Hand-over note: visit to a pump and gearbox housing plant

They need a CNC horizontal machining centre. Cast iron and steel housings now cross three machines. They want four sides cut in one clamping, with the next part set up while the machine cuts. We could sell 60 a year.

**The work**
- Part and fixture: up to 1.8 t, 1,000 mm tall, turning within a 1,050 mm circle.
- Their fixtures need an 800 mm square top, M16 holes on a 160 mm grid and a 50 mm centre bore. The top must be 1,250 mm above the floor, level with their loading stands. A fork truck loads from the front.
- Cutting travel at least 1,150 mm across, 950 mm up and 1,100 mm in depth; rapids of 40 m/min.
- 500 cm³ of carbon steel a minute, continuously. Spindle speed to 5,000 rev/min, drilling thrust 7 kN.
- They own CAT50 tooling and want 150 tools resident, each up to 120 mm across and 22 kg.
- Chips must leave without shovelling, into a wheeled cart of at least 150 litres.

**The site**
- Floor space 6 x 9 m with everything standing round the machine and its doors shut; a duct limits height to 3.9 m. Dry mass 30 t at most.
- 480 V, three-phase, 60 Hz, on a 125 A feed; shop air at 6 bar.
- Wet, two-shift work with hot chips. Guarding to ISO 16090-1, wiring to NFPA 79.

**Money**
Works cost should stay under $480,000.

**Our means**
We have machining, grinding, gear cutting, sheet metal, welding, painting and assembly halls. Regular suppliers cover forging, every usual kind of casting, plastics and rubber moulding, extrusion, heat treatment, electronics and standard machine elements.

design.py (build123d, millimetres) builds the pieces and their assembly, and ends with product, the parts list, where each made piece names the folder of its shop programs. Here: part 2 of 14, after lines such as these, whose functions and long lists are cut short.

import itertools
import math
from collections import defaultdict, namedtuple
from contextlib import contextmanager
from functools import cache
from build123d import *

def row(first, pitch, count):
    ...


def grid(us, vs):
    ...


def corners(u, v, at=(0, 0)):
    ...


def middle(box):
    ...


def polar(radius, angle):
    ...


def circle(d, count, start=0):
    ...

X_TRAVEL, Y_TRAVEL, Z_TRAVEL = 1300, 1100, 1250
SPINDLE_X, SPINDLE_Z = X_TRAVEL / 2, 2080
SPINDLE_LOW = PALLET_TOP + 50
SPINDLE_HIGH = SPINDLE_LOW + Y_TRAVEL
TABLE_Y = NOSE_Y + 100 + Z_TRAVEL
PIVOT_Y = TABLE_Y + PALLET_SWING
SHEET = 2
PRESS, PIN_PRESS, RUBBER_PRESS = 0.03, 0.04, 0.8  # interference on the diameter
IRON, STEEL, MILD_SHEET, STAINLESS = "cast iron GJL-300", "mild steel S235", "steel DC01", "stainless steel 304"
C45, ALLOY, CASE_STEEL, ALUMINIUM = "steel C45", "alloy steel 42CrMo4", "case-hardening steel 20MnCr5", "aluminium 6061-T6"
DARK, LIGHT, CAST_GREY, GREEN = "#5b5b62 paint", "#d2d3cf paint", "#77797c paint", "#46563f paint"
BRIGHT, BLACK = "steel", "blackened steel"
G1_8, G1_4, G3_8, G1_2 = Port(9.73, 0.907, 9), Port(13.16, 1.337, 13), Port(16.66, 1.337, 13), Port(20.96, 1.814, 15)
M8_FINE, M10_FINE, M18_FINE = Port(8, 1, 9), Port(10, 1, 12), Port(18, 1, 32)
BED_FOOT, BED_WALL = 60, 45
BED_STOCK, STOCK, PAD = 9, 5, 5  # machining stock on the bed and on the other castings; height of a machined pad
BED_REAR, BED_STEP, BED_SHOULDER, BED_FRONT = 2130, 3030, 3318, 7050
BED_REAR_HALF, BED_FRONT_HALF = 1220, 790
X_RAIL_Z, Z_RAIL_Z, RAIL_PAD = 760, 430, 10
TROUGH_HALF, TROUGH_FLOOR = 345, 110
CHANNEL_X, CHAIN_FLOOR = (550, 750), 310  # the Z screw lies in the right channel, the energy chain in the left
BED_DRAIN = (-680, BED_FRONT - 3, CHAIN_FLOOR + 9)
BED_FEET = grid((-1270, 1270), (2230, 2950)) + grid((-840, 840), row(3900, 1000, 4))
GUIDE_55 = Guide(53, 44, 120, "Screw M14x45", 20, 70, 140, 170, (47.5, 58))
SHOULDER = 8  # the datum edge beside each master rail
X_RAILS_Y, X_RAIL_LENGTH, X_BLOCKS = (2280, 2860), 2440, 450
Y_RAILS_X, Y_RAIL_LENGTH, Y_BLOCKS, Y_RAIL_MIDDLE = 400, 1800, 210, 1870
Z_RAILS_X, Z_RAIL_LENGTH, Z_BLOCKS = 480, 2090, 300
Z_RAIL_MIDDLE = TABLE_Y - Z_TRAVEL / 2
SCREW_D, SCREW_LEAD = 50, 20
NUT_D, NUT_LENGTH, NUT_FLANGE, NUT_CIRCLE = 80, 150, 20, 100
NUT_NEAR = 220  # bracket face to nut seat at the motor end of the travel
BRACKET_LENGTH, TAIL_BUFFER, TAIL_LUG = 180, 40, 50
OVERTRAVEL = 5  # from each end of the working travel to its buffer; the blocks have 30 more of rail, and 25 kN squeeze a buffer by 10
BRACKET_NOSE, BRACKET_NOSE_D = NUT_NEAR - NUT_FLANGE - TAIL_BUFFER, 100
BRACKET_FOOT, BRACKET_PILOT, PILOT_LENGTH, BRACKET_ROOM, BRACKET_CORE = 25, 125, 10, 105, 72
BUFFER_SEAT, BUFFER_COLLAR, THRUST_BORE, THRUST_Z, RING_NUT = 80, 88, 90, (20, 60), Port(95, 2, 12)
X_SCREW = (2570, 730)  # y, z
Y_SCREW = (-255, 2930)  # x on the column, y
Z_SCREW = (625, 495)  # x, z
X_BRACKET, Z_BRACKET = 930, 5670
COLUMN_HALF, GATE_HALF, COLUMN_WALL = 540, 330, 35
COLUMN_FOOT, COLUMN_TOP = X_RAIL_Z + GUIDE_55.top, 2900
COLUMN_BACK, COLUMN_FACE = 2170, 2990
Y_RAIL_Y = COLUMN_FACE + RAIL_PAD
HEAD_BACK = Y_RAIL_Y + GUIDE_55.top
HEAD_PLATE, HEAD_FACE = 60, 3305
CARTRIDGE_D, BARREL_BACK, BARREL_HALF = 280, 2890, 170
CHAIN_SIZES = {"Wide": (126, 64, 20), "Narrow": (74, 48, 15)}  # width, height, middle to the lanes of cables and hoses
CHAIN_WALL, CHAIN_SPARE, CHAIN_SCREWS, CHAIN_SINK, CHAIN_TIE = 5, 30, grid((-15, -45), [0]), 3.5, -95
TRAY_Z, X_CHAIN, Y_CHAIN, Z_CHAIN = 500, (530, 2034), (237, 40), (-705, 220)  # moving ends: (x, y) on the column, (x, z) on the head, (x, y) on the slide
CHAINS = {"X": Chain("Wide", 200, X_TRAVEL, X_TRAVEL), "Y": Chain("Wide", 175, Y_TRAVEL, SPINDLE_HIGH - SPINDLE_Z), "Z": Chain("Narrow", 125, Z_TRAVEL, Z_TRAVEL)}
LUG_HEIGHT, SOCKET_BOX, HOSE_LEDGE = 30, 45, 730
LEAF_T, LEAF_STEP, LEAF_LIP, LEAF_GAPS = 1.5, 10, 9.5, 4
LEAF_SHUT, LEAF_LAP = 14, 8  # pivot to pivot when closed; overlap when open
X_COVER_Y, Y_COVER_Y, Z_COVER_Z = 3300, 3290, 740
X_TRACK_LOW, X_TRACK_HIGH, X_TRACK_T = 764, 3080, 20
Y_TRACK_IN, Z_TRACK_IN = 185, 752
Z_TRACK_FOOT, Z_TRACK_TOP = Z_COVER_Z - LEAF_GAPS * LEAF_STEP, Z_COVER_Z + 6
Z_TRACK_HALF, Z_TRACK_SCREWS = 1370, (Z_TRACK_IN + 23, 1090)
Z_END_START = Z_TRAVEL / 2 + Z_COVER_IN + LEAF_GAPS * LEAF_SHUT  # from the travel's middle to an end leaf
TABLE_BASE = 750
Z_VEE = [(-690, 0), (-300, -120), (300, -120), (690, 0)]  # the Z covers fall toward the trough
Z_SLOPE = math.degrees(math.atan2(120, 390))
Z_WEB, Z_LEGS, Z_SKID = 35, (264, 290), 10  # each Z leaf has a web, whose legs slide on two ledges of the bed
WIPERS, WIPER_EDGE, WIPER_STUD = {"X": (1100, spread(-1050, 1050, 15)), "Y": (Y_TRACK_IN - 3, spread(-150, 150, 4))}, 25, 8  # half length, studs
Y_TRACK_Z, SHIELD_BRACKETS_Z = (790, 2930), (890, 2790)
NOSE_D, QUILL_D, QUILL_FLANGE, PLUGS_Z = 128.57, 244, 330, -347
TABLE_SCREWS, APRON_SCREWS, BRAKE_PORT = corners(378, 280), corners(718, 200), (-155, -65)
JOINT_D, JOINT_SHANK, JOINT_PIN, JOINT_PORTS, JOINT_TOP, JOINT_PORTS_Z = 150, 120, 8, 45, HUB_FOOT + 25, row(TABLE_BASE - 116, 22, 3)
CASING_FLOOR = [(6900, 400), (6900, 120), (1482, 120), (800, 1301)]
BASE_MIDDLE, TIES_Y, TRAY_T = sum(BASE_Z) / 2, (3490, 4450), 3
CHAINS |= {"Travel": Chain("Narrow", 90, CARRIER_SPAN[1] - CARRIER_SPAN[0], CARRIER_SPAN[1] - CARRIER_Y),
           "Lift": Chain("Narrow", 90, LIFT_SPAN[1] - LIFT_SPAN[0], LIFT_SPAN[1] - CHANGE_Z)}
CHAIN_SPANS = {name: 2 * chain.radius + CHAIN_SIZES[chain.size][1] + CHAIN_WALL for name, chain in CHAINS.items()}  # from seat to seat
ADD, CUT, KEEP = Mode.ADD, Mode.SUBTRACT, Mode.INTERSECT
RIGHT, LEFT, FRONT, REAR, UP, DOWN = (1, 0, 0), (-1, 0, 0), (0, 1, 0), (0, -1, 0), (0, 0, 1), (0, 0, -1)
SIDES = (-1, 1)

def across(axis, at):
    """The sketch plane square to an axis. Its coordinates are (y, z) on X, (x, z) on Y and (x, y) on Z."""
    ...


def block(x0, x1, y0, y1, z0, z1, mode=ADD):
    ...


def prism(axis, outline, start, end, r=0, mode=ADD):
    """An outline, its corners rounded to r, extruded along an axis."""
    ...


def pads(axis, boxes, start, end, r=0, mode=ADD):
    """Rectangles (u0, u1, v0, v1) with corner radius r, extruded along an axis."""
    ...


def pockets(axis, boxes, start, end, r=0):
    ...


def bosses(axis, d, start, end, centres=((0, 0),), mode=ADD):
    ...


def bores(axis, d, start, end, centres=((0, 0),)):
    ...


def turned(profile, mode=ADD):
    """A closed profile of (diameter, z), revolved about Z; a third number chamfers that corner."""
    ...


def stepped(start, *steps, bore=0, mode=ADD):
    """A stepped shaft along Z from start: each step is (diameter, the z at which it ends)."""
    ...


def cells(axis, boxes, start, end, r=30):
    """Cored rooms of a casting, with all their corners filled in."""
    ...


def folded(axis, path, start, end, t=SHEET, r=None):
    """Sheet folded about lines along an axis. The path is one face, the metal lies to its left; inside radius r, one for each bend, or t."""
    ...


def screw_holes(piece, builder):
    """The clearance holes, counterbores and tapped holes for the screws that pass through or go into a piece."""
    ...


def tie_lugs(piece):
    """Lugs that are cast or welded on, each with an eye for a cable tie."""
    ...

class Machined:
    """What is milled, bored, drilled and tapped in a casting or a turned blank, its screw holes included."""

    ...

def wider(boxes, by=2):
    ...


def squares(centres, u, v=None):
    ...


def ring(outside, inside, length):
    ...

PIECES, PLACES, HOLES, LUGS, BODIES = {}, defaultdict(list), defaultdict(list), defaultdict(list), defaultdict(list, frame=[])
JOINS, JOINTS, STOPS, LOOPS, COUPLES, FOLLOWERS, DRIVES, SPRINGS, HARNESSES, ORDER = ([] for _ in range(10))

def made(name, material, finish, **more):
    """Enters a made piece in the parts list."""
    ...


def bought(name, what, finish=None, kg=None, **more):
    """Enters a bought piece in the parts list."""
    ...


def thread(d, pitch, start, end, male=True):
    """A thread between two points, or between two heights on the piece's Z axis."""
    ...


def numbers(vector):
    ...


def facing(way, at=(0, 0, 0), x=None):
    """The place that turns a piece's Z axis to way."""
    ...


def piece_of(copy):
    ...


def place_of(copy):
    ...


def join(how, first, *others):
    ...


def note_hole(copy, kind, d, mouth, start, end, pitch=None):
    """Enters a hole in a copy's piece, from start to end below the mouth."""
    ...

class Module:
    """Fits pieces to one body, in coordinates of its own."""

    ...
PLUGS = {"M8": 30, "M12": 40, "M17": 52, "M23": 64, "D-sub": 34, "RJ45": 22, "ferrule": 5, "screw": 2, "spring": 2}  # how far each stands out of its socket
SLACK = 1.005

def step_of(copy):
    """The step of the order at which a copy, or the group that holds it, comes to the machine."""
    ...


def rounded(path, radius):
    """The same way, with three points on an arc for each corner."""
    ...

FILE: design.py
class Harness:
    """Cables or hoses that share their ways. Runs lead from the sources to the loads, by holds and by points at which they are bent."""

    def __init__(self, name, after):
        self.name, self.after, self.base = name, after, Module("frame")
        self.ends, self.holds, self.seats, self.depths = {}, {}, {}, defaultdict(int)
        self.runs, self.cables, self.wires, self.lines = [], [], [], []
        HARNESSES.append(self)

    def on(self, module):
        """The same harness, in a module's coordinates."""
        view = object.__new__(Harness)
        vars(view).update(vars(self), base=module)
        return view

    def end(self, copy, by, at, out, pitch=None):
        """A socket, port or row of terminals, in the coordinates of the piece that has it."""
        own, name = Module("frame", place_of(copy)), f"{copy} X{1 + sum(end.get('on') == copy for end in self.ends.values())}"
        self.ends[name] = {"on": copy, "by": by, "at": own.point(*at), "out": own.way(out),
                           **({"pitch": pitch, "row": own.way(RIGHT if out[1] else UP)} if pitch else {})}
        return name

    def port(self, copy, size, mouth, out, depth=None):
        """A hose whose fitting is screwed into a port; it ends at the passage, in the point of the tap drill, or at a given depth."""
        depth = depth or math.ceil(size.depth + 1.5 * size.pitch + size.d / 6)
        name = self.end(copy, "fitting", Vector(mouth) - Vector(out) * depth, out)
        self.depths[name] = depth
        return name

    def special_end(self, name, **end):
        self.ends[name] = end
        return name

    def fork(self, at, along, up=None, name=None, **holder):
        """A place where runs part. With up, at lies on a face and the bundle beside it."""
        name = name or f"H{len(self.holds) + 1}"
        self.holds[name], self.seats[name] = {"at": self.base.point(*at), "along": self.base.way(along), **holder}, Vector(self.base.way(up or (0, 0, 0)))
        return name

    def strap(self, copy, at, along, up=UP, name=None):
        """A tie round the bundle and a bar."""
        return self.fork(at, along, up, name, tie=copy)

    def tie(self, copy, at, along, up=UP):
        """A tie through two holes in a sheet or in a tube's wall."""
        for s in SIDES:
            note_hole(copy, "clear", 9, self.base.origin * facing(up, at, along) * Pos(0, s * 13, 0), 0, 25)
        return self.strap(copy, at, along, up)

    def lug(self, copy, at, along, up=UP, height=LUG_HEIGHT):
        """A tie through the eye of a lug."""
        top = Vector(at) + Vector(up) * height
        LUGS[piece_of(copy)].append((place_of(copy).inverse() * self.base.origin * facing(up, top, along), height))
        return self.strap(copy, top, along, up)

    def clip(self, copy, at, along, up=UP):
        """A self-adhesive clip, for thin lines."""
        return self.fork(at, along, up, by="glue", on=copy)

    def hole(self, copy, at, up, d):
        note_hole(copy, "clear", d, self.base.origin * facing(up, at), 0, 15)

    def run(self, start, *via, **more):
        """Returns the hold or end at which it arrives."""
        points = []
        for step in via:
            if isinstance(step, str):
                self.runs.append((start, points, step, more))
                start, points = step, []
            else:
                points.append(self.base.point(*step) if isinstance(step, tuple) else step)
        return start

    def through_chain(self, name, side, *via, ahead=0):
        """On to a chain's fixed end, and along one of its lanes to the moving end. With ahead, the last hold, that far before the comb, takes the strain."""
        (size, radius, travel, drawn), ((base, chain), (top, bracket)) = CHAINS[name], CHAIN_ENDS[name]
        lane = side * CHAIN_SIZES[size][2]
        comb = [] if ahead else [self.on(base).strap(chain, (CHAIN_TIE, lane, CHAIN_WALL), RIGHT, name=f"{name} chain's fixed end")]
        fixed, length = self.run(*via, *comb), round(travel / 2 + math.pi * radius + 2 * (CHAIN_SPARE - CHAIN_TIE) + ahead)
        moving = self.on(top).strap(bracket, (CHAIN_TIE, -lane, CHAIN_WALL), LEFT, name=f"{name} chain's moving end")
        return self.on(base).run(fixed, length, (CHAIN_SPARE + drawn / 2 + radius, lane, CHAIN_SPANS[name] / 2), moving, chain=True)

    def bank(self, copy, by, at, out, step, *via):
        """A row of like ends, taken one by one; their lines all go the same way."""
        for k in itertools.count():
            end = self.end(copy, by, Vector(at) + Vector(step) * k, out)
            self.run(end, *via)
            yield end

    def gathered(self, copy, out, straight, pitch, count, forks, onward):
        """Rows of fittings along x. Their hoses leave straight, then meet in a fork for each row; forks is keyed by the place of a row's first fitting."""
        for first, fork in forks.items():
            self.run(fork, onward)
            for at in row(Vector(first), Vector(pitch, 0, 0), count):
                end = self.end(copy, "fitting", at, out)
                self.run(end, (place_of(copy) * Pos(at + Vector(out) * straight)).position, fork)
                yield end

    def lay(self, line, start, end, cores=None):
        rating = {"cores": cores} if cores else {"amps": line.amps} if line.amps else {}
        self.cables.append({"kind": line.kind, "d": line.d, "from": start, "to": end, **rating})
        self.lines.append((start, end, line.d, 3 if "hose" in line.kind else 5))

    def feed(self, line, source, *via, winding=None):
        """A line from the next end of a bank to the end of a new run; a motor's winding takes three phases and earth."""
        nets = {f"{winding} {phase}": colour for phase, colour in zip("UVW", ("brown", "black", "grey"))} | EARTH
        cores = [[net, str(pin), str(pin), colour, line.amps * (net not in EARTH)] for pin, (net, colour) in enumerate(nets.items(), 1)]
        self.lay(line, next(source), self.run(*via), winding and cores)

    def connect(self, start, end, mm2, amps, nets, skip=0):
        """Single wires, pin to pin; nets gives their colours."""
        for pin, (net, colour) in enumerate(nets.items(), 1):
            self.wires.append([net, f"{start}.{skip + pin}", f"{end}.{pin}", f"{mm2} mm2 {colour} 600 V", amps])
            self.lines.append((start, end, 1.5 * math.sqrt(mm2) + 1, 3))

    def way_between(self, start, end, behind=None):
        if start == end:
            return [end]
        for other in [b if a == start else a for a, _, b, _ in self.runs if start in (a, b) and behind not in (a, b)]:
            if rest := self.way_between(other, end, start):
                return [start, *rest]

    def entry(self):
        """Lifts each hold by half its bundle and leads each run straight out of it. What a later piece carries is fitted with that piece."""
        across, bend, runs = defaultdict(list), defaultdict(int), []
        for start, end, d, factor in self.lines:
            for name in self.way_between(start, end):
                across[name].append(d)
                bend[name] = max(bend[name], (factor + 1) * d)
        bundles = {name: max(1.2 * math.hypot(*ds) * (len(ds) > 1), sum(sorted(ds)[-2:])) for name, ds in across.items()}
        holds = {name: {**hold, "at": numbers(Vector(hold["at"]) + self.seats[name] * (bundles[name] / 2 + 0.5))} for name, hold in self.holds.items()}
        places = self.ends | holds

        def lead_out(name, sense, toward, radius):
            way = Vector(places[name]["out"]) if "out" in places[name] else Vector(places[name]["along"]) * sense
            at = Vector(places[name]["at"]) + way * PLUGS.get(places[name].get("by", "").partition(" ")[0], 0)
            turn = way.get_angle(Vector(toward) - at)
            return [at, at + way * (8 + radius * min(turn / 55, 1.1))] if 6 < turn < 174 else [at]

        for start, points, end, more in self.runs:
            if "at" in places[start] and "at" in places[end] and not any(isinstance(step, int) for step in points):
                targets, radius = [places[start]["at"], *points, places[end]["at"]], min(bend[start], bend[end])
                path, length = [*lead_out(start, 1, targets[1], radius), *map(Vector, points), *lead_out(end, -1, targets[-2], radius)[::-1]], []
                if not more.get("dressed"):
                    path = rounded(path, radius)
                    length = [math.ceil(SLACK * sum((b - a).length for a, b in zip(path, path[1:]))) + self.depths[start] + self.depths[end]]
                    more = {"cover": "ties"} if length[0] > 200 and min(len(across[start]), len(across[end])) > 3 else more
                points = [*length, *map(numbers, path[1:-1])]
            runs.append({"via": [start, *points, end], **more})
        for start, _, end, more in self.runs:
            if more.get("chain"):
                holds[end]["along"] = holds[start]["along"]
        for place in places.values():
            copy = place.get("on") or place.get("tie") or place.get("board")
            if copy and step_of(copy) > step_of(self.after):
                place.setdefault("after", ORDER[step_of(copy)]["put"][0])
        return {"name": self.name, "after": self.after, "ends": self.ends, "holds": holds, "runs": runs, "cables": self.cables, "wires": self.wires}


# ---------------------------------------------------------------- Tube frames and panels

Tube = namedtuple("Tube", "w h wall length mitres", defaults=[(0, 0)])  # along x from 0; a mitre turns the cut about z
TUBES, MEMBERS, WELDMENT, MITRED = {}, [], [], (45, -45)


def tube(piece):
    w, h, wall, length, mitres = TUBES[piece]
    start, end = [math.tan(math.radians(m)) * w for m in mitres]
    with BuildPart() as part:
        pads("X", [(-w / 2, w / 2, -h / 2, h / 2)], -w, length + w, 1.5 * wall)
        pockets("X", [(wall - w / 2, w / 2 - wall, wall - h / 2, h / 2 - wall)], -w, length + w, wall / 2)
        prism("Z", [(-start, -w), (length - end, -w), (length + end, w), (start, w)], -h, h, mode=KEEP)
        screw_holes(piece, part)
    return part.part


def inside(member, point, margin=0):
    size, (x, y, z) = TUBES[piece_of(member)], (place_of(member).inverse() * Pos(point)).position
    start, end = [math.tan(math.radians(m)) * y for m in size.mitres]
    return start - margin <= x <= size.length + end + margin and abs(y) <= size.w / 2 + margin and abs(z) <= size.h / 2 + margin


def member_at(point):
    return next(member for member in MEMBERS if inside(member, point))


def butts_on(member, other):
    return any(inside(other, (place_of(member) * Pos(x, 0, 0)).position, 0.1) for x in (0, TUBES[piece_of(member)].length))


def weld_in(module, piece, starts, along, way=UP, flat=None, travel=150):
    """Tubes that run from each start, welded to the members that their ends meet; flat is the way that their height points."""
    members = []
    for start in starts:
        members.append(module.fit(piece, facing(flat or (RIGHT if along == UP else UP), start, along), way, travel))
        join("weld", members[-1], *[other for other in WELDMENT if butts_on(members[-1], other) or butts_on(other, members[-1])])
        WELDMENT.append(members[-1])
    MEMBERS.extend(members)
    return members


@contextmanager
def weldment(module, name, way=UP, travel=300):
    """A section that is welded in its jig, drilled and painted, and only then fitted out and brought to the machine."""
    WELDMENT.clear()
    with module.bench(name, way, travel):
        yield


def panel(piece, width, low, high, openings=(), r=0, t=SHEET):
    """A flat panel with its outer face on z = 0; y is the height above the floor."""
    with BuildPart() as part:
        block(0, width, low, high, -t, 0)
        if openings:
            pockets("Z", openings, -t, 0, r)
        screw_holes(piece, part)
    return part.part


def profile_plate(piece, axis, outline, t):
    with BuildPart() as part:
        prism(axis, outline, 0, t)
        screw_holes(piece, part)
    return part.part


def wall(module, way, x, y):
    """The coordinates of a panel that faces way, from its lower left corner on the floor."""
    return module.at(facing(way, (x, y, 0), (-way[1], way[0], 0)))


def hang(seat, piece, screws):
    """A panel, screwed to the frame."""
    seat.screws(PANEL_SCREW, UP, 0, screws, seat.fit(piece, travel=35), member_at, SHEET)


# ---------------------------------------------------------------- Standard parts

def socket(across_flats, top, depth):
    prism("Z", circle(across_flats / math.cos(math.pi / 6), 6), top - depth, top, mode=CUT)


def cap_screw(d, length):
    """ISO 4762."""
    head, key = {4: (7, 3), 5: (8.5, 4), 6: (10, 5), 8: (13, 6), 10: (16, 8), 12: (18, 10), 14: (21, 12), 16: (24, 14), 20: (30, 17)}[d]
    with BuildPart() as part:
        stepped(-length, (d, 0), (head, d))
        socket(key, d, d / 2)
    return part.part


def button_screw(length):
    """ISO 7380, M6."""
    with BuildPart() as part:
        with BuildSketch(Plane.XZ):
            with BuildLine():
                Polyline((2.4, 3.3), (0, 3.3), (0, -length), (3, -length), (3, 0), (5.25, 0), (5.25, 0.5))
                RadiusArc((2.4, 3.3), (5.25, 0.5), 6)
            make_face()
        revolve(axis=Axis.Z)
        socket(4, 3.3, 2)
    return part.part


def bearing_ring(bore, outside, width, outer):
    """One ring of a rolling bearing; the rolling elements are left undrawn."""
    parting = bore + 0.32 * (outside - bore)
    return ring(outside, parting + 0.1, width) if outer else ring(parting, bore, width)


def o_ring(bore, cord):
    with BuildPart() as part:
        Torus((bore + cord) / 2, cord / 2)
    return part.part


def screw_plug(size, head):
    """DIN 908, with its sealing face on z = 0."""
    with BuildPart() as part:
        stepped(3 - size.depth, (size.d, 0), (head, 4))
        socket(10, 4, 7)
    return part.part


def sensor(size, length, seat):
    """A threaded sensor with its face on z = 0, its lock nut on z = seat and its socket at the far end."""
    with BuildPart() as part:
        stepped(0, (size.d, length), (min(size.d, 12) - 0.5, length + 10))
        prism("Z", circle(1.6 * size.d, 6), seat, seat + 4)
    return part.part


@bought("Panel screw M6x12", "ISO7380 M6x12", BLACK)
def make_panel_screw_m6x12():
    return button_screw(12)


@bought("Screw M6x20", "ISO4762 M6x20", BLACK)
def make_screw_m6x20():
    return cap_screw(6, 20)


@bought("Screw M6x60", "ISO4762 M6x60", BLACK)
def make_screw_m6x60():
    return cap_screw(6, 60)


@bought("Screw M8x20", "ISO4762 M8x20", BLACK)
def make_screw_m8x20():
    return cap_screw(8, 20)


@bought("Screw M8x35", "ISO4762 M8x35", BLACK)
def make_screw_m8x35():
    return cap_screw(8, 35)


@bought("Bolt M10x16", "ISO4017 M10x16", "zinc steel")
def make_bolt_m10x16():
    with BuildPart() as part:
        stepped(-16, (10, 0))
        prism("Z", circle(16 / math.cos(math.pi / 6), 6), 0, 6.4)
    return part.part


@bought("Set screw M10x16", "ISO4026 M10x16", BLACK)
def make_set_screw_m10x16():
    with BuildPart() as part:
        turned([(0, -16), (10, -16, 0.6), (10, 0), (0, 0)])
        socket(5, 0, 6)
    return part.part


@bought("Screw M10x35", "ISO4762 M10x35", BLACK)
def make_screw_m10x35():
    return cap_screw(10, 35)


@bought("Screw M10x90", "ISO4762 M10x90", BLACK)
def make_screw_m10x90():
    return cap_screw(10, 90)


@bought("Screw M10x160", "ISO4762 M10x160", BLACK)
def make_screw_m10x160():
    return cap_screw(10, 160)


@bought("Screw M12x35", "ISO4762 M12x35", BLACK)
def make_screw_m12x35():
    return cap_screw(12, 35)


@bought("Screw M12x55", "ISO4762 M12x55", BLACK)
def make_screw_m12x55():
    return cap_screw(12, 55)


@bought("Screw M14x45", "ISO4762 M14x45", BLACK)
def make_screw_m14x45():
    return cap_screw(14, 45)


@bought("Screw M14x70", "ISO4762 M14x70", BLACK)
def make_screw_m14x70():
    return cap_screw(14, 70)


@bought("Screw M16x45", "ISO4762 M16x45", BLACK)
def make_screw_m16x45():
    return cap_screw(16, 45)


@bought("Screw M20x60", "ISO4762 M20x60", BLACK)
def make_screw_m20x60():
    return cap_screw(20, 60)


# ---------------------------------------------------------------- Bed, column, head and feed drives

def tail_face(travel):
    """From the motor bracket's face to the lug that holds the screw's tail."""
    return NUT_NEAR + travel + NUT_LENGTH + TAIL_BUFFER


@made("Bed", IRON, CAST_GREY)
def make_bed():
    """One-piece stepped bed with a centre trough for the conveyor"""
    rear_top, front_top, stock, wall = X_RAIL_Z - RAIL_PAD, Z_RAIL_Z - RAIL_PAD, BED_STOCK, BED_WALL
    x_tail, z_tail = X_BRACKET - tail_face(X_TRAVEL), Z_BRACKET - tail_face(Z_TRAVEL)
    (xy, xz), (zx, zz), (near, far), edge = X_SCREW, Z_SCREW, CHANNEL_X, GUIDE_55.width / 2
    x_rail, z_rail = (-X_RAIL_LENGTH / 2, X_RAIL_LENGTH / 2), [Z_RAIL_MIDDLE + s * (Z_RAIL_LENGTH / 2 + 10) for s in SIDES]
    track = (Z_RAIL_MIDDLE - Z_TRACK_HALF, Z_RAIL_MIDDLE + Z_TRACK_HALF)
    floors, prop_top = {-1: CHAIN_FLOOR, 1: zz - 100}, Z_TRACK_FOOT + Z_VEE[1][1] - LEAF_T
    x_pads = [(*x_rail, y - 45, y + 45) for y in X_RAILS_Y]
    z_pads = [(s * (Z_RAILS_X - 45), s * (Z_RAILS_X + 45), *z_rail) for s in SIDES]
    changer_pads = [(s * TROUGH_HALF, s * 480, PIVOT_Y - 90, PIVOT_Y + 1060) for s in SIDES]
    track_pads = [(s * 820, s * 1190, 3180, 3280) for s in SIDES]
    ledges = [(s * (Z_LEGS[0] - 6), s * (Z_LEGS[1] + 6), track[0] + 85, track[1] - 85) for s in SIDES]
    props = [(s * (Z_LEGS[0] - 6), s * (Z_LEGS[1] + 6), y, y + 40) for s in SIDES for y in (track[0] + 10, track[1] - 50)]
    gutter = (BED_FRONT - 2 * wall, BED_FRONT - wall)
    x_seat, z_seat, tie_pads = squares([X_SCREW], 120, 90), squares([Z_SCREW], 120, 90), squares(grid(TIES_Y, [BASE_MIDDLE]), 110, 80)
    with BuildPart() as part:
        pads("Z", [(-BED_REAR_HALF, BED_REAR_HALF, BED_REAR, BED_SHOULDER)], BED_FOOT, rear_top, 20)
        pockets("Z", [(-BED_FRONT_HALF, BED_FRONT_HALF, BED_STEP, 3400)], front_top, rear_top, 15)
        pads("Z", [(-BED_FRONT_HALF, BED_FRONT_HALF, BED_STEP - 50, BED_FRONT)], BED_FOOT, front_top, 20)
        pads("Z", squares([(x - math.copysign(30, x), y) for x, y in BED_FEET], 70, 60), BED_FOOT, BED_FOOT + 60, 20)
        # Pads for the rails, the pallet changer, the cover tracks and the magazine's ties; the master rails' pads hold their shoulders
        for x_pad, z_pad, shoulder in zip(x_pads, z_pads, (0, SHOULDER)):
            pads("Z", [x_pad], rear_top, X_RAIL_Z + shoulder + stock)
            pads("Z", [z_pad], front_top, Z_RAIL_Z + shoulder + stock)
        pads("Z", changer_pads, front_top, Z_RAIL_Z + stock)
        pads("Z", track_pads, rear_top, X_TRACK_LOW + stock)
        pads("Z", [(s * (Z_TRACK_IN + 1), s * BED_FRONT_HALF, *track) for s in SIDES], front_top, Z_TRACK_FOOT + stock)
        for s in SIDES:  # a kerb turns what runs off the X covers toward the Z covers
            kerb = [(BED_FRONT_HALF, BED_SHOULDER), (BED_REAR_HALF - 20, BED_SHOULDER), (BED_REAR_HALF - 20, 3280), (BED_REAR_HALF - 40, 3280),
                    (BED_REAR_HALF - 40, X_COVER_Y + 3), (BED_FRONT_HALF, X_COVER_Y + 3)]
            prism("Z", [(s * x, y) for x, y in kerb], rear_top, X_TRACK_LOW - 2)
        pads("X", tie_pads, BED_FRONT_HALF, BED_FRONT_HALF + stock)
        # Chip trough; channels for the screws and the table's energy chain
        pockets("Y", [(-TROUGH_HALF, TROUGH_HALF, TROUGH_FLOOR, 450)], BED_REAR, gutter[0] - wall, 8)
        pockets("X", [(xy - 140, xy + 140, xz - 100, rear_top + 50)], -BED_REAR_HALF, BED_REAR_HALF, 15)
        pockets("Z", [(near, far, BED_STEP, Z_BRACKET), (zx - 130, far, Z_BRACKET - 150, gutter[1])], floors[1], front_top, 25)
        pockets("Z", [(-near, -far, BED_STEP, gutter[1])], floors[-1], front_top, 25)
        pockets("Z", [(-far + 50, far - 50, *gutter)], floors[1] - 15, front_top, 20)  # the right channel drains into the left, which has a plug
        # Ledges overhang the conveyor's sides: the Z leaves slide on them, and the end leaves lie on their props
        pads("Z", [(s * (Z_LEGS[0] - 6), s * TROUGH_HALF, BED_STEP, track[1]) for s in SIDES], CASING_FLOOR[0][1] + 5, Z_RAIL_Z - PAD)
        pads("Z", ledges, front_top, Z_RAIL_Z + stock)
        pads("Z", props, front_top, prop_top + stock)
        # Walls for the motor brackets, lugs for the screws' tails
        block(X_BRACKET - 60, X_BRACKET - PAD, xy - 140, xy + 140, xz - 100, xz + 90)
        block(zx - 130, far + 3, Z_BRACKET - 60, Z_BRACKET - PAD, zz - 100, zz + 90)
        pads("X", x_seat, X_BRACKET - PAD, X_BRACKET + stock, 12)
        pads("Y", z_seat, Z_BRACKET - PAD, Z_BRACKET + stock, 12)
        for axis, (u, v), tail, face in (("X", X_SCREW, x_tail, X_BRACKET), ("Y", Z_SCREW, z_tail, Z_BRACKET)):
            pads(axis, [(u - 65, u + 65, v - 130, v + 60)], tail - TAIL_LUG, tail - PAD, 25)
            bosses(axis, 110, tail - PAD, tail + stock, [(u, v)])
            bores(axis, BUFFER_SEAT - 2 * stock, tail - TAIL_LUG, tail + stock, [(u, v)])
            bores(axis, BRACKET_PILOT - 2 * stock, face - 60, face + stock, [(u, v)])
        # Cored cells between the ribs, each open through the sole or into the trough
        inner, sole = TROUGH_HALF + wall, BED_FOOT + wall
        bays = [(s * x, s * (x + 370)) for s in SIDES for x in (inner, inner + 415)]
        under_rails = [(BED_REAR + wall, xy - 140 - wall), (xy + 140 + wall, BED_STEP - 40)]
        tall = [(*x, *y) for x in bays for y in under_rails] + [(s * 835, s * 1175, BED_STEP, 3250) for s in SIDES]
        low = [(*x, xy - 140, xy + 140) for x in bays]
        cells("Z", tall, sole, rear_top - wall)
        cells("Z", low, sole, xz - 100 - wall)
        cells("Z", [(s * 20, s * 330, *y) for s in SIDES for y in under_rails], 420, rear_top - wall)
        cells("Z", [(s * 20, s * 330, xy - 140, xy + 140) for s in SIDES], 420, xz - 100 - wall)
        front_cells = row(BED_STEP + 5, 401, 10)
        for s, y in grid(SIDES, front_cells):
            roof = [(inner, front_top - wall), (near - wall, front_top - wall), (near - 20, floors[s] - wall), (BED_FRONT_HALF - wall, floors[s] - wall)]
            if s > 0 and y > Z_BRACKET - 550:
                roof = [(inner, floors[s] - wall), roof[-1]]
            prism("Y", [(s * x, z) for x, z in ((inner, sole), *roof, (BED_FRONT_HALF - wall, sole))], y, y + 360, 25, CUT)
        bores("Z", 170, BED_FOOT, sole, [middle(box) for box in tall + low] + grid((-570, 570), [y + 180 for y in front_cells]))
        # The table's lines pass from the cable tray down into the left channel
        prism("X", [(BED_REAR - 30, TRAY_Z - 15), (BED_STEP + 30, CHAIN_FLOOR), (BED_STEP + 30, CHAIN_FLOOR + 130), (BED_REAR - 30, TRAY_Z + 160)], 20 - far,
              -20 - near, mode=CUT)
        tie_lugs("Bed")
        # Holes for the lifting bars
        for s in SIDES:
            bores("X", 90, s * 1150, s * BED_REAR_HALF, [(2870, 400)])
            bores("X", 90, s * 720, s * BED_FRONT_HALF, [(6430, 185)])
        with Machined("Bed", part) as cut:
            masters = [(*wider(x_pads)[1][:3], X_RAILS_Y[1] + edge), (Z_RAILS_X - 47, Z_RAILS_X + edge, *wider(z_pads)[1][2:])]
            for (free, master), seat, level in zip((x_pads, z_pads), masters, (X_RAIL_Z, Z_RAIL_Z)):
                cut.mill("Z", wider([master]), level + SHOULDER, level + SHOULDER + stock)
                cut.mill("Z", [*wider([free]), seat], level, level + SHOULDER + stock)
            cut.mill("Z", wider(changer_pads), Z_RAIL_Z, Z_RAIL_Z + stock)
            cut.mill("Z", wider(track_pads), X_TRACK_LOW, X_TRACK_LOW + stock)
            cut.mill("Z", [(s * 722, s * BED_FRONT_HALF, *track) for s in SIDES], Z_TRACK_FOOT, rear_top)
            cut.mill("Z", [(s * 722, s * BED_FRONT_HALF, Z_RAIL_MIDDLE + k * (Z_END_START - 5), Z_RAIL_MIDDLE + k * Z_TRACK_HALF) for s, k in corners(1, 1)],
                     Z_TRACK_FOOT - LEAF_T, Z_TRACK_FOOT)
            cut.mill("Z", wider(ledges), Z_RAIL_Z, Z_RAIL_Z + stock)
            cut.mill("Z", wider(props), prop_top, prop_top + stock)
            cut.holes_at("fit", "Y", 36, BED_FRONT, BED_DRAIN[1], [BED_DRAIN[::2]])
            cut.port(G1_2, BED_DRAIN, (BED_DRAIN[0], gutter[1] - 2, BED_DRAIN[2]), 16)
            cut.mill("X", wider(tie_pads), BED_FRONT_HALF, BED_FRONT_HALF + stock)
            for axis, centre, seat, tail, face in (("X", X_SCREW, x_seat, x_tail, X_BRACKET), ("Y", Z_SCREW, z_seat, z_tail, Z_BRACKET)):
                cut.mill(axis, wider(seat), face, BED_FRONT if axis == "Y" else face + stock)
                cut.holes_at("fit", axis, 114, tail + stock, tail, [centre])
                cut.holes_at("fit", axis, BRACKET_PILOT, face, face - 60, [centre])
                cut.holes_at("fit", axis, BUFFER_SEAT, tail, tail - TAIL_LUG, [centre])
            cut.holes_at("tap", "Z", 36, BED_FOOT, BED_FOOT + 60, BED_FEET)
    return part.part


@bought("Levelling foot", "levelling foot M36 x 150, sole 160, 50 kN", BLACK, 5, threads=[thread(36, 4, 35, 150)])
def make_levelling_foot():
    with BuildPart() as part:
        turned([(0, 0), (160, 0), (160, 18), (70, 35), (36, 35), (36, 150), (0, 150)])
        prism("Z", circle(27, 6), 150, 170)
    return part.part


def column_back(z):
    return COLUMN_BACK + max(z - 1300, 0) * math.tan(math.radians(10))


@made("Column", IRON, CAST_GREY)
def make_column():
    """Symmetrical double-walled gate that travels in X"""
    wall, foot, sole, top = COLUMN_WALL, COLUMN_FOOT, COLUMN_FOOT + PAD, COLUMN_TOP - PAD
    nut_seat, y_tail = X_BRACKET - NUT_NEAR - SPINDLE_X, COLUMN_TOP - tail_face(Y_TRAVEL)
    blocks, eyes = grid((-X_BLOCKS, X_BLOCKS), X_RAILS_Y), grid((-450, 450), (2560, 2900))
    rail = (Y_RAIL_MIDDLE - Y_RAIL_LENGTH / 2, Y_RAIL_MIDDLE + Y_RAIL_LENGTH / 2)
    free, master = [(s * (Y_RAILS_X - 45), s * (Y_RAILS_X + 45), *rail) for s in SIDES]
    motor_seat, bracket_pads = squares([Y_SCREW], 125, 95), [(-215, 215, z + s * 5, z - s * 58) for s, z in zip(SIDES, SHIELD_BRACKETS_Z)]

    with BuildPart() as part:
        prism("X", [(COLUMN_BACK, sole), (COLUMN_FACE, sole), (COLUMN_FACE, top), (column_back(top), top), (COLUMN_BACK, 1300)], -COLUMN_HALF, COLUMN_HALF, 15)
        prism("X", [(column_back(960) + wall, 960), (3100, 960), (3100, 2730), (column_back(2730) + wall, 2730), (column_back(1300) + wall, 1300)], -GATE_HALF,
              GATE_HALF, 20, CUT)
        pockets("Y", [(-220, 220, z, z + 420) for z in row(1100, 540, 3)] + [(60, GATE_HALF, 2180, 2400)], COLUMN_BACK, 2520, 80)
        pockets("Y", [(s * 15, s * 330, sole + 30, 930) for s in SIDES] + [(-110, 330, 2760, top - 30)], COLUMN_BACK, COLUMN_FACE - 40, 20)
        pockets("Y", [(-330, -140, 2760, top - 30)], COLUMN_BACK, Y_SCREW[1] - 115, 20)
        for s in SIDES:
            for z in row(1070, 365, 5):
                cell = [(column_back(z) + wall, z), (COLUMN_FACE - 45, z), (COLUMN_FACE - 45, z + 335), (column_back(z + 335) + wall, z + 335)]
                prism("X", cell, s * (GATE_HALF + wall), s * (COLUMN_HALF - wall), 25, CUT)
            bores("X", 160, s * (COLUMN_HALF - wall), s * COLUMN_HALF, [(2690, z) for z in row(1240, 365, 5)])
            pockets("X", [(y - 85, y + 85, foot + 50 + STOCK, foot + 200) for y in X_RAILS_Y] + [(2400, 2740, sole + wall, foot + 200)], s * 370, s * COLUMN_HALF,
                    16)
        pads("Z", squares(blocks, 75), foot - STOCK, sole, 10)
        pads("Y", [free], COLUMN_FACE, Y_RAIL_Y + STOCK)
        pads("Y", [master], COLUMN_FACE, Y_RAIL_Y + SHOULDER + STOCK)
        pads("Y", bracket_pads, COLUMN_FACE, COLUMN_FACE + STOCK)
        bosses("Z", 70, top, top + 20 + STOCK, eyes)
        # Lug for the X nut; seat and tail lug of the Y screw
        pads("X", [(X_SCREW[0] - 70, X_SCREW[0] + 70, X_SCREW[1] - 65, sole + 25)], nut_seat - 100, nut_seat - PAD, 20)
        bosses("X", 124, nut_seat - PAD, nut_seat + STOCK, [X_SCREW])
        bores("X", NUT_D - 2 * STOCK, nut_seat - 100, nut_seat + STOCK, [X_SCREW])
        bores("Z", 50, sole, sole + 30, [(nut_seat + 28, X_SCREW[0])])  # for the nut's oil line
        pads("Z", motor_seat, COLUMN_TOP - 100, COLUMN_TOP + STOCK, 12)
        pads("Z", [(-GATE_HALF - 20, Y_SCREW[0] + 60, Y_SCREW[1] - 60, COLUMN_FACE)], y_tail - TAIL_LUG, y_tail - PAD, 15)
        bosses("Z", 110, y_tail - PAD, y_tail + STOCK, [Y_SCREW])
        bores("Z", BRACKET_PILOT - 2 * STOCK, 2730, COLUMN_TOP + STOCK, [Y_SCREW])
        bores("Z", BUFFER_SEAT - 2 * STOCK, y_tail - TAIL_LUG, y_tail + STOCK, [Y_SCREW])
        # Lugs for the moving end of the X chain and the fixed end of the Y chain
        x_seat, y_seat, y_end = TRAY_Z + CHAIN_SPANS["X"], BARREL_BACK - CHAIN_SPANS["Y"], SPINDLE_LOW + Y_TRAVEL / 2 + Y_CHAIN[1]
        pads("Z", [(X_CHAIN[0] - 60, X_CHAIN[0], X_CHAIN[1] - 66, COLUMN_BACK + 20)], x_seat, x_seat + 30, 10)
        pads("Y", [(Y_CHAIN[0] - 65, GATE_HALF + 20, y_end - 40, y_end + 60)], y_seat - 30, y_seat, 15)
        tie_lugs("Column")
        with Machined("Column", part) as cut:
            cut.mill("Z", squares(blocks, 77), foot, foot - STOCK)
            cut.mill("Y", wider([master]), Y_RAIL_Y + SHOULDER, Y_RAIL_Y + SHOULDER + STOCK)
            cut.mill("Y", [*wider([free]), (Y_RAILS_X - 47, Y_RAILS_X + GUIDE_55.width / 2, rail[0] - 2, rail[1] + 2)], Y_RAIL_Y, Y_RAIL_Y + SHOULDER + STOCK)
            cut.mill("Y", wider(bracket_pads), COLUMN_FACE, COLUMN_FACE + STOCK)
            cut.mill("Z", wider(motor_seat), COLUMN_TOP, COLUMN_TOP + STOCK)
            cut.mill("Z", squares(eyes, 37), top + 20, top + 20 + STOCK)
            cut.holes_at("fit", "Z", 114, y_tail + STOCK, y_tail, [Y_SCREW])
            cut.mill("X", squares([X_SCREW], 64), nut_seat, nut_seat + STOCK)
            cut.holes_at("fit", "X", NUT_D, nut_seat, nut_seat - 100, [X_SCREW])
            cut.holes_at("fit", "Z", BRACKET_PILOT, COLUMN_TOP, 2730, [Y_SCREW])
            cut.holes_at("fit", "Z", BUFFER_SEAT, y_tail, y_tail - TAIL_LUG, [Y_SCREW])
            cut.holes_at("tap", "Z", 24, top + 20, top - 30, eyes)
            for x, y in blocks:  # seats for the screws' heads, and oil to each block
                side = math.copysign(COLUMN_HALF, x)
                cut.mill("X", [(y - 85, y + 85, foot + 50, foot + 100)], math.copysign(380, x), side, 16)
                cut.port(M8_FINE, (side, y, foot + 28), (x - math.copysign(3, x), y, foot + 28), 7)
                cut.hole("drill", 5, (x, y, foot), (x, y, foot + 28))
    return part.part


@made("Spindle head", IRON, CAST_GREY)
def make_spindle_head():
    """Ribbed saddle with the barrel that takes the spindle cartridge"""
    nut_seat, back, front, shield = COLUMN_TOP - NUT_NEAR - SPINDLE_HIGH, HEAD_BACK + PAD, HEAD_BACK + HEAD_PLATE, Y_COVER_Y - LEAF_T
    blocks = corners(Y_RAILS_X, Y_BLOCKS)
    with BuildPart() as part:
        pads("Y", [(-480, 480, -300, 300)], back, front, 20)
        pads("Y", squares(blocks, 72), HEAD_BACK - STOCK, back, 10)
        pads("Y", squares([(0, 0)], BARREL_HALF), BARREL_BACK, shield + STOCK, 30)
        bosses("Y", QUILL_FLANGE + 8, shield, HEAD_FACE + STOCK)
        for at in (-115, 85):
            prism("Z", [(-460, front), (460, front), (170, 3200), (-170, 3200)], at, at + 30)
            prism("X", [(front, -290), (3220, -170), (3220, 170), (front, 290), (back, 290), (2900, 170), (2900, -170), (back, -290)], at, at + 30)
        pads("Z", [(Y_SCREW[0] - 65, -85, Y_SCREW[1] - 65, back + 25)], nut_seat - 100, nut_seat - PAD, 20)
        bosses("Z", 124, nut_seat - PAD, nut_seat + STOCK, [Y_SCREW])
        pads("Y", [(150, Y_CHAIN[0] + 58, Y_CHAIN[1] - 20, Y_CHAIN[1] + 60)], BARREL_BACK, BARREL_BACK + 30, 15)  # for the moving end of the Y chain
        bores("Z", NUT_D - 2 * STOCK, nut_seat - 100, nut_seat + STOCK, [Y_SCREW])
        bores("Y", CARTRIDGE_D - 2 * STOCK, BARREL_BACK, HEAD_FACE + STOCK)
        tie_lugs("Spindle head")
        with Machined("Spindle head", part) as cut:
            cut.mill("Y", squares(blocks, 74), HEAD_BACK, HEAD_BACK - STOCK)
            cut.mill("Y", squares([(0, 0)], 175), HEAD_FACE, HEAD_FACE + STOCK)
            cut.mill("Y", squares([(0, 0)], 215), shield, HEAD_FACE, 20, QUILL_FLANGE)
            cut.mill("Z", squares([Y_SCREW], 64), nut_seat, nut_seat + STOCK)
            cut.holes_at("fit", "Z", NUT_D, nut_seat, nut_seat - 100, [Y_SCREW])
            cut.holes_at("fit", "Y", CARTRIDGE_D, HEAD_FACE, BARREL_BACK)
            cut.holes_at("fit", "Y", CARTRIDGE_D + 1, HEAD_FACE, HEAD_FACE - 4)  # leads the jacket's O-rings in
            cut.holes_at("tap", "Z", 20, 300, 264, grid((-220, 220), [(back + front) / 2]))  # for eye bolts
            for x, z in blocks:  # oil to each block
                cut.port(M8_FINE, (x, front, z), (x, HEAD_BACK, z), 5)
    return part.part


def rail_section(guide, play=0):
    w, h = guide.width / 2 + play, guide.height
    half = [(w, -play), (w, 0.3 * h), (0.7 * w, 0.45 * h), (0.7 * w, 0.6 * h), (w, 0.75 * h), (w, 0.9 * h), (0.85 * w, h + play)]
    return half + [(-y, z) for y, z in half[::-1]]


def guide_rail(piece, guide, length):
    with BuildPart() as part:
        prism("X", rail_section(guide), -length / 2, length / 2)
        screw_holes(piece, part)
    return part.part


def guide_block(piece, guide):
    half, length, low = guide.block_width / 2, guide.block_length / 2, round(0.15 * guide.top)
    with BuildPart() as part:
        block(-length, length, -0.7 * half, 0.7 * half, low, guide.top - 2)
        block(-0.75 * length, 0.75 * length, -half, half, 0.6 * guide.top, guide.top)
        prism("X", rail_section(guide, 0.05), -length, length, mode=CUT)
        screw_holes(piece, part)
    return part.part


ROLLER_GUIDE = "linear roller guide size 55, rail with flange blocks, wipers and oil ports"
BALL_SCREW = "ground ball screw 50 x 20 with preloaded flange nut"
THRUST_BEARING = "angular contact thrust bearing 40 x 90 x 40, preloaded pair"
FEED_SERVO = "AC servo motor 180 frame, 480 V 5 kW, 30 N m, 2500 rpm, absolute encoder"
BRAKE_SERVO = "AC servo motor 180 frame, 480 V 8.5 kW, 55 N m, 2500 rpm, absolute encoder, spring brake 24 V"


@bought("X rail", ROLLER_GUIDE, BRIGHT, 36)
def make_x_rail():
    return guide_rail("X rail", GUIDE_55, X_RAIL_LENGTH)


@bought("Y rail", ROLLER_GUIDE, BRIGHT, 27)
def make_y_rail():
    return guide_rail("Y rail", GUIDE_55, Y_RAIL_LENGTH)


@bought("Z rail", ROLLER_GUIDE, BRIGHT, 31)
def make_z_rail():
    return guide_rail("Z rail", GUIDE_55, Z_RAIL_LENGTH)


@bought("Roller block", ROLLER_GUIDE, BRIGHT, 5.5)
def make_roller_block():
    return guide_block("Roller block", GUIDE_55)


def ball_screw(travel):
    tail = -tail_face(travel) - TAIL_LUG
    with BuildPart() as part:
        stepped(tail, (40, tail + 23), (SCREW_D, 20), (40, 75), (35, 99))
    return part.part


@bought("X ball screw", BALL_SCREW, BRIGHT, 27, threads=[thread(40, 1.5, 60, 75)])
def make_x_ball_screw():
    return ball_screw(X_TRAVEL)


@bought("Y ball screw", BALL_SCREW, BRIGHT, 24, threads=[thread(40, 1.5, 60, 75)])
def make_y_ball_screw():
    return ball_screw(Y_TRAVEL)


@bought("Z ball screw", BALL_SCREW, BRIGHT, 26, threads=[thread(40, 1.5, 60, 75)])
def make_z_ball_screw():
    return ball_screw(Z_TRAVEL)


@bought("Ball nut", BALL_SCREW, BRIGHT, 4.8)
def make_ball_nut():
    with BuildPart() as part:
        stepped(-NUT_LENGTH, (NUT_D - 0.04, 0), (120, NUT_FLANGE), bore=SCREW_D + 0.1)
        for s in SIDES:  # oil ports
            bores("Y", M8_FINE.d, s * 50, s * 60, [(0, NUT_FLANGE / 2)])
        screw_holes("Ball nut", part)
    return part.part


def drafted_flange(half_x, half_y, z0, z1):
    """A flange whose faces and edges lean 1.5 degrees away from the parting, y = 0."""
    lean = half_y * math.tan(math.radians(1.5))
    with BuildPart(mode=Mode.PRIVATE) as flange:
        with BuildSketch(Plane.XY.offset(z0)) as plan:
            Polygon((half_x, 0), (half_x - lean, half_y), (lean - half_x, half_y), (-half_x, 0), (lean - half_x, -half_y), (half_x - lean, -half_y), align=None)
            fillet(plan.vertices().filter_by(lambda v: abs(v.Y) > 1), 12)
        extrude(amount=z1 - z0)
        prism("X", [(0, z0), (half_y, z0 + lean), (half_y, z1 - lean), (0, z1), (-half_y, z1 - lean), (-half_y, z0 + lean)], -half_x, half_x, mode=KEEP)
    add(flange.part)


def bracket_core(start, end, mode=ADD):
    turned([(0, start), (BRACKET_CORE, start), (BRACKET_CORE, THRUST_Z[1] + 10), (BRACKET_ROOM, THRUST_Z[1] + 24), (BRACKET_ROOM, end), (0, end)], mode)


@made("Motor bracket", IRON, CAST_GREY, threads=[thread(*RING_NUT[:2], THRUST_Z[1] + 4, THRUST_Z[1] + 16, male=False)])
def make_motor_bracket():
    """Holds the screw's thrust pair, and a buffer in its nose; its top is a servo 180 input"""
    (floor, mouth), top = THRUST_Z, BRACKET_LENGTH
    with BuildPart() as part:
        drafted_flange(120, 90, -6, BRACKET_FOOT + 3)
        drafted_flange(90, 90, top - 32, top + 6)
        turned([(0, -BRACKET_NOSE - 5), (BRACKET_NOSE_D + 7, -BRACKET_NOSE - 3), (BRACKET_NOSE_D + 7, -PILOT_LENGTH - 17), (132, -PILOT_LENGTH - 3), (132, -11),
                (136, -7), (156, 0), (156, BRACKET_FOOT), (144, BRACKET_FOOT + 6), (140, BRACKET_FOOT + 12),
                (140, top - 40), (144, top - 35), (156, top - 29), (156, top), (0, top)])
        bracket_core(-BRACKET_NOSE - 10, top + 10, CUT)
        for s in SIDES:  # windows to the coupling's screws
            with BuildSketch(Plane((0, s * 40, 114), RIGHT, (0, s, 0))):
                RectangleRounded(54, 52, 12)
            extrude(amount=35, taper=-3, mode=CUT)
        with Machined("Motor bracket", part):
            turned([(BRACKET_CORE - 2, 18 - BRACKET_NOSE), (BUFFER_SEAT, 18 - BRACKET_NOSE), (BUFFER_SEAT, -BRACKET_NOSE, 1), (BRACKET_NOSE_D, -BRACKET_NOSE, 1),
                    (BRACKET_NOSE_D, -PILOT_LENGTH), (BRACKET_PILOT - 0.04, -PILOT_LENGTH, 1), (BRACKET_PILOT - 0.04, 0), (296, 0), (296, top), (114.3, top),
                    (114.3, top - 5),
                    (BRACKET_ROOM - 5, top - 5), (BRACKET_ROOM - 5, mouth + 16), (RING_NUT.d, mouth + 16), (RING_NUT.d, mouth + 4), (RING_NUT.d + 1, mouth + 4),
                    (RING_NUT.d + 1, mouth - 1), (THRUST_BORE, mouth - 1), (THRUST_BORE, floor), (BRACKET_CORE - 2, floor)], KEEP)
    return part.part

@made("Bearing ring nut", C45, BLACK, threads=[thread(*RING_NUT[:2], 4, RING_NUT.depth + 4)])
def make_bearing_ring_nut():
    """Presses on the thrust pair's outer rings with its nose; four holes take a pin spanner"""
    top, nose, bore = RING_NUT.depth + 4, THRUST_BORE - 1, 73
    with BuildPart() as part:
        turned([(bore, 0), (nose, 0), (nose, 4), (RING_NUT.d, 4, 1.2), (RING_NUT.d, top, 1.2), (bore, top)])
        with Machined("Bearing ring nut", part) as cut:
            cut.holes_at("drill", "Z", 4, top, top - 5, circle(bore + 10, 4))
    return part.part


@made("Tail buffer", "rubber PU", "#d9a520 rubber")
def make_tail_buffer():
    """A sleeve round the screw, pressed up to its collar into the tail's lug; a second one sits in the motor bracket's nose"""
    length = TAIL_BUFFER - OVERTRAVEL
    with BuildPart() as part:
        turned([(60, -15), (BUFFER_SEAT + RUBBER_PRESS, -15, 2), (BUFFER_SEAT + RUBBER_PRESS, 0), (BUFFER_COLLAR, 0), (BUFFER_COLLAR - 1, 10), (80, 13), (78, length, 2),
                (56, length)])
    return part.part


@bought("Thrust bearing outer", THRUST_BEARING, BRIGHT, 0.8)
def make_thrust_bearing_outer():
    return bearing_ring(40, 90, 40, outer=True)


@bought("Thrust bearing inner", THRUST_BEARING, BRIGHT, 0.5)
def make_thrust_bearing_inner():
    return bearing_ring(40, 90, 40, outer=False)


@bought("Tail bearing outer", "BEARING 6208")
def make_tail_bearing_outer():
    return bearing_ring(40, 80, 18, outer=True)


@bought("Tail bearing inner", "BEARING 6208")
def make_tail_bearing_inner():
    return bearing_ring(40, 80, 18, outer=False)


def lock_nut(d, outside, width):
    with BuildPart() as part:
        stepped(0, (outside, width), bore=d)
        with PolarLocations(outside / 2, 4):
            Box(5, 7, 2 * width, mode=CUT)
    return part.part


@bought("Screw lock nut", "lock nut KMK8 with locking screw, M40 x 1.5", BLACK, 0.1, threads=[thread(40, 1.5, 0, 11, male=False)])
def make_screw_lock_nut():
    return lock_nut(40, 58, 11)


def coupling(d, bore, length):
    with BuildPart() as part:
        stepped(0, (d, 0.4 * length), (d - 12, 0.6 * length), (d, length), bore=bore)
    return part.part


@bought("Feed coupling", "disc coupling with clamp hubs 35 / 35, 180 N m", "aluminium", 1.1)
def make_feed_coupling():
    return coupling(82, 35, 60)


SERVOS = {"Feed servo": (180, 300), "Brake servo": (180, 385), "Table servo": (130, 260), "Carrier servo": (110, 250)}  # flange, length


def servo_case(piece, spigot, spigot_height, shaft):
    """Flange face on z = 0, body toward +z."""
    square, length = SERVOS[piece]
    half = square / 2
    with BuildPart() as part:
        pads("Z", [(-half, half, -half, half)], 0, 18, 8)
        prism("Z", circle(square / math.cos(math.pi / 8) - 8, 8, 22.5), 18, length - 50)
        bosses("Z", 0.7 * square, length - 50, length)
        bosses("Z", spigot, -spigot_height, 0)
        pads("X", [(-35, 35, length - 110, length - 60)], 0, half + SOCKET_BOX, 3)  # power and encoder sockets
        bores("Z", shaft + 0.1, -spigot_height, 60)
        screw_holes(piece, part)
    return part.part


def motor_shaft(d, length):
    with BuildPart() as part:
        stepped(-length, (d, 59.9))
    return part.part


@bought("Feed servo", FEED_SERVO, "black paint", 31)
def make_feed_servo():
    return servo_case("Feed servo", 114.3, 3.2, 35)


@bought("Feed servo shaft", FEED_SERVO, BRIGHT, 1)
def make_feed_servo_shaft():
    return motor_shaft(35, 79)


@bought("Brake servo", BRAKE_SERVO, "black paint", 48)
def make_brake_servo():
    return servo_case("Brake servo", 114.3, 3.2, 35)


@bought("Brake servo shaft", BRAKE_SERVO, BRIGHT, 1)
def make_brake_servo_shaft():
    return motor_shaft(35, 79)


@made("Table slide", IRON, CAST_GREY)
def make_table_slide():
    """Bridges the trough and carries the rotary table"""
    foot, nut_seat, cover = Z_RAIL_Z + GUIDE_55.top, Z_BRACKET - NUT_NEAR - TABLE_Y, Z_COVER_Z - LEAF_T
    sole, deck, blocks, top = foot + PAD, foot + 55, corners(Z_RAILS_X, Z_BLOCKS), [(-400, 400, -335, 335)]
    with BuildPart() as part:
        pads("Z", [(-555, 555, -395, 395)], sole, deck, 20)
        pockets("Z", [(-Z_LEGS[1] - 25, Z_LEGS[1] + 25, s * 340, s * 440) for s in SIDES], sole, deck, 15)  # room for the covers' webs
        pads("Z", top, deck, TABLE_BASE + STOCK, 30)
        cells("Z", [(sx * 15, sx * 365, sy * 15, sy * 300) for sx, sy in corners(1, 1)], foot - 20, TABLE_BASE - 45)
        pads("Z", squares([(x - math.copysign(10, x), y) for x, y in TABLE_SCREWS], 32), sole, TABLE_BASE, 15)
        pads("Z", squares(blocks, 72), foot - STOCK, sole, 10)
        bosses("Z", 230, sole, TABLE_BASE)
        bores("Z", JOINT_D + 20, sole, TABLE_BASE + STOCK)
        for s, y in grid(SIDES, (-220, 180)):  # outriggers for the apron
            prism("Y", [(s * x, z) for x, z in ((390, 565), (735, 650), (735, cover + STOCK), (700, cover + STOCK), (700, 715), (390, 620))], y, y + 40)
        prism("Y", [(510, sole), (Z_SCREW[0] - 65, sole), (Z_SCREW[0] - 65, Z_SCREW[1] - 65), (Z_SCREW[0] + 65, Z_SCREW[1] - 65),
                    (Z_SCREW[0] + 65, deck + 5), (Z_SCREW[0] - 60, deck + 5), (Z_SCREW[0] - 65, deck), (510, deck)], nut_seat - 100, nut_seat - PAD)
        bosses("Y", 124, nut_seat - PAD, nut_seat + STOCK, [Z_SCREW])
        bores("Y", NUT_D - 2 * STOCK, nut_seat - 100, nut_seat + STOCK, [Z_SCREW])
        # Lug for the moving end of the Z chain, and the way of its lines to the table
        pads("Z", [(Z_CHAIN[0] - 28, Z_CHAIN[0] + 40, Z_CHAIN[1] - 60, Z_CHAIN[1] + 3)], CHAIN_FLOOR + CHAIN_SPANS["Z"], 660, 10)
        bores("X", 84, -400, 400, [(0, 602)])
        pockets("X", [(-40, 40, 600, 700)], -365, 0, 15)
        bores("Z", 50, TABLE_BASE - 50, TABLE_BASE + STOCK, [BRAKE_PORT])
        tie_lugs("Table slide")
        with Machined("Table slide", part) as cut:
            cut.mill("Z", squares(blocks, 74), foot, foot - STOCK)
            cut.mill("Z", wider(top), TABLE_BASE, TABLE_BASE + STOCK)
            cut.mill("Z", squares(APRON_SCREWS, 25), cover, cover + STOCK)
            cut.mill("Y", squares([Z_SCREW], 64), nut_seat, nut_seat + STOCK)
            cut.holes_at("fit", "Y", NUT_D, nut_seat, nut_seat - 100, [Z_SCREW])
            cut.holes_at("tap", "Z", 20, deck, deck - 34, corners(Z_RAILS_X, 110))  # for eye bolts
            for x, y in blocks:  # oil to each block
                cut.port(M8_FINE, (x, y, deck), (x, y, foot), 5)
    return part.part


# ---------------------------------------------------------------- Telescopic way covers
# A leaf lies with its face on z = 0 and slides along x; x = 0 is its pivot, at the end toward the slide.

def leaf_width(travel):
    return travel / LEAF_GAPS + LEAF_SHUT + LEAF_LAP


def wiper_lip(x, y0, y1, depth=LEAF_LIP):
    """The end at x, folded back: it shields the wiper and stays clear of the next leaf."""
    s = 1 if x > 0 else -1
    folded("Y", [(x, -depth), (x, 0), (x - s * 20, 0)][::s], y0, y1, LEAF_T)


def slope(side):
    """The middle of a Z leaf's sloping face."""
    return Pos(0, side * 495, -60) * Rot(side * Z_SLOPE, 0, 0)


def link_plane(axis, k, side):
    """The face of a stack's leaf number k, at its pivot; a Z leaf has one on each slope."""
    if axis != "Z":
        return Location()
    return slope(side) * Pos(0, side * (polar((LEAF_GAPS - k) * LEAF_STEP, Z_SLOPE)[1] - 10), 0)


def pivot_hole(axis, turn=0, inner=0, k=LEAF_GAPS):
    for side in SIDES if axis == "Z" else [1]:
        with Locations(Rot(0, 0, turn) * Pos(inner, 0, 0) * link_plane(axis, k, side) * Pos(0, 0, -LEAF_T / 2)):
            if not inner:
                Cylinder(7, LEAF_T)
            Cylinder(3.05, LEAF_T, mode=CUT)


def wiper_holes(axis, xs):
    bores("Z", WIPER_STUD, -LEAF_T, 0, grid(xs, WIPERS[axis][1]))


def wiper(axis):
    """Lies in the fold of a leaf's end, which is at x = 0; its lip presses on the next leaf."""
    (half, studs), back, tip = WIPERS[axis], -WIPER_EDGE - 7, -LEAF_STEP - 0.2
    with BuildPart() as part:
        prism("Y", [(back, -LEAF_T), (-4.5, -LEAF_T), (-1.6, -4.5), (-1.6, tip), (-2.6, tip), (-2.6, -8), (-6, -5), (back, -5)], -half, half)
        bosses("Z", WIPER_STUD + 0.1, -LEAF_T, -0.25, grid([-WIPER_EDGE], studs))
    return part.part


@bought("X wiper", "way cover wiper 2200, polyurethane lip on a carrier with flush press-in studs", "black rubber", 0.6, material="rubber PU")
def make_x_wiper():
    return wiper("X")


@bought("Y wiper", "way cover wiper 364, polyurethane lip on a carrier with flush press-in studs", "black rubber", 0.1, material="rubber PU")
def make_y_wiper():
    return wiper("Y")
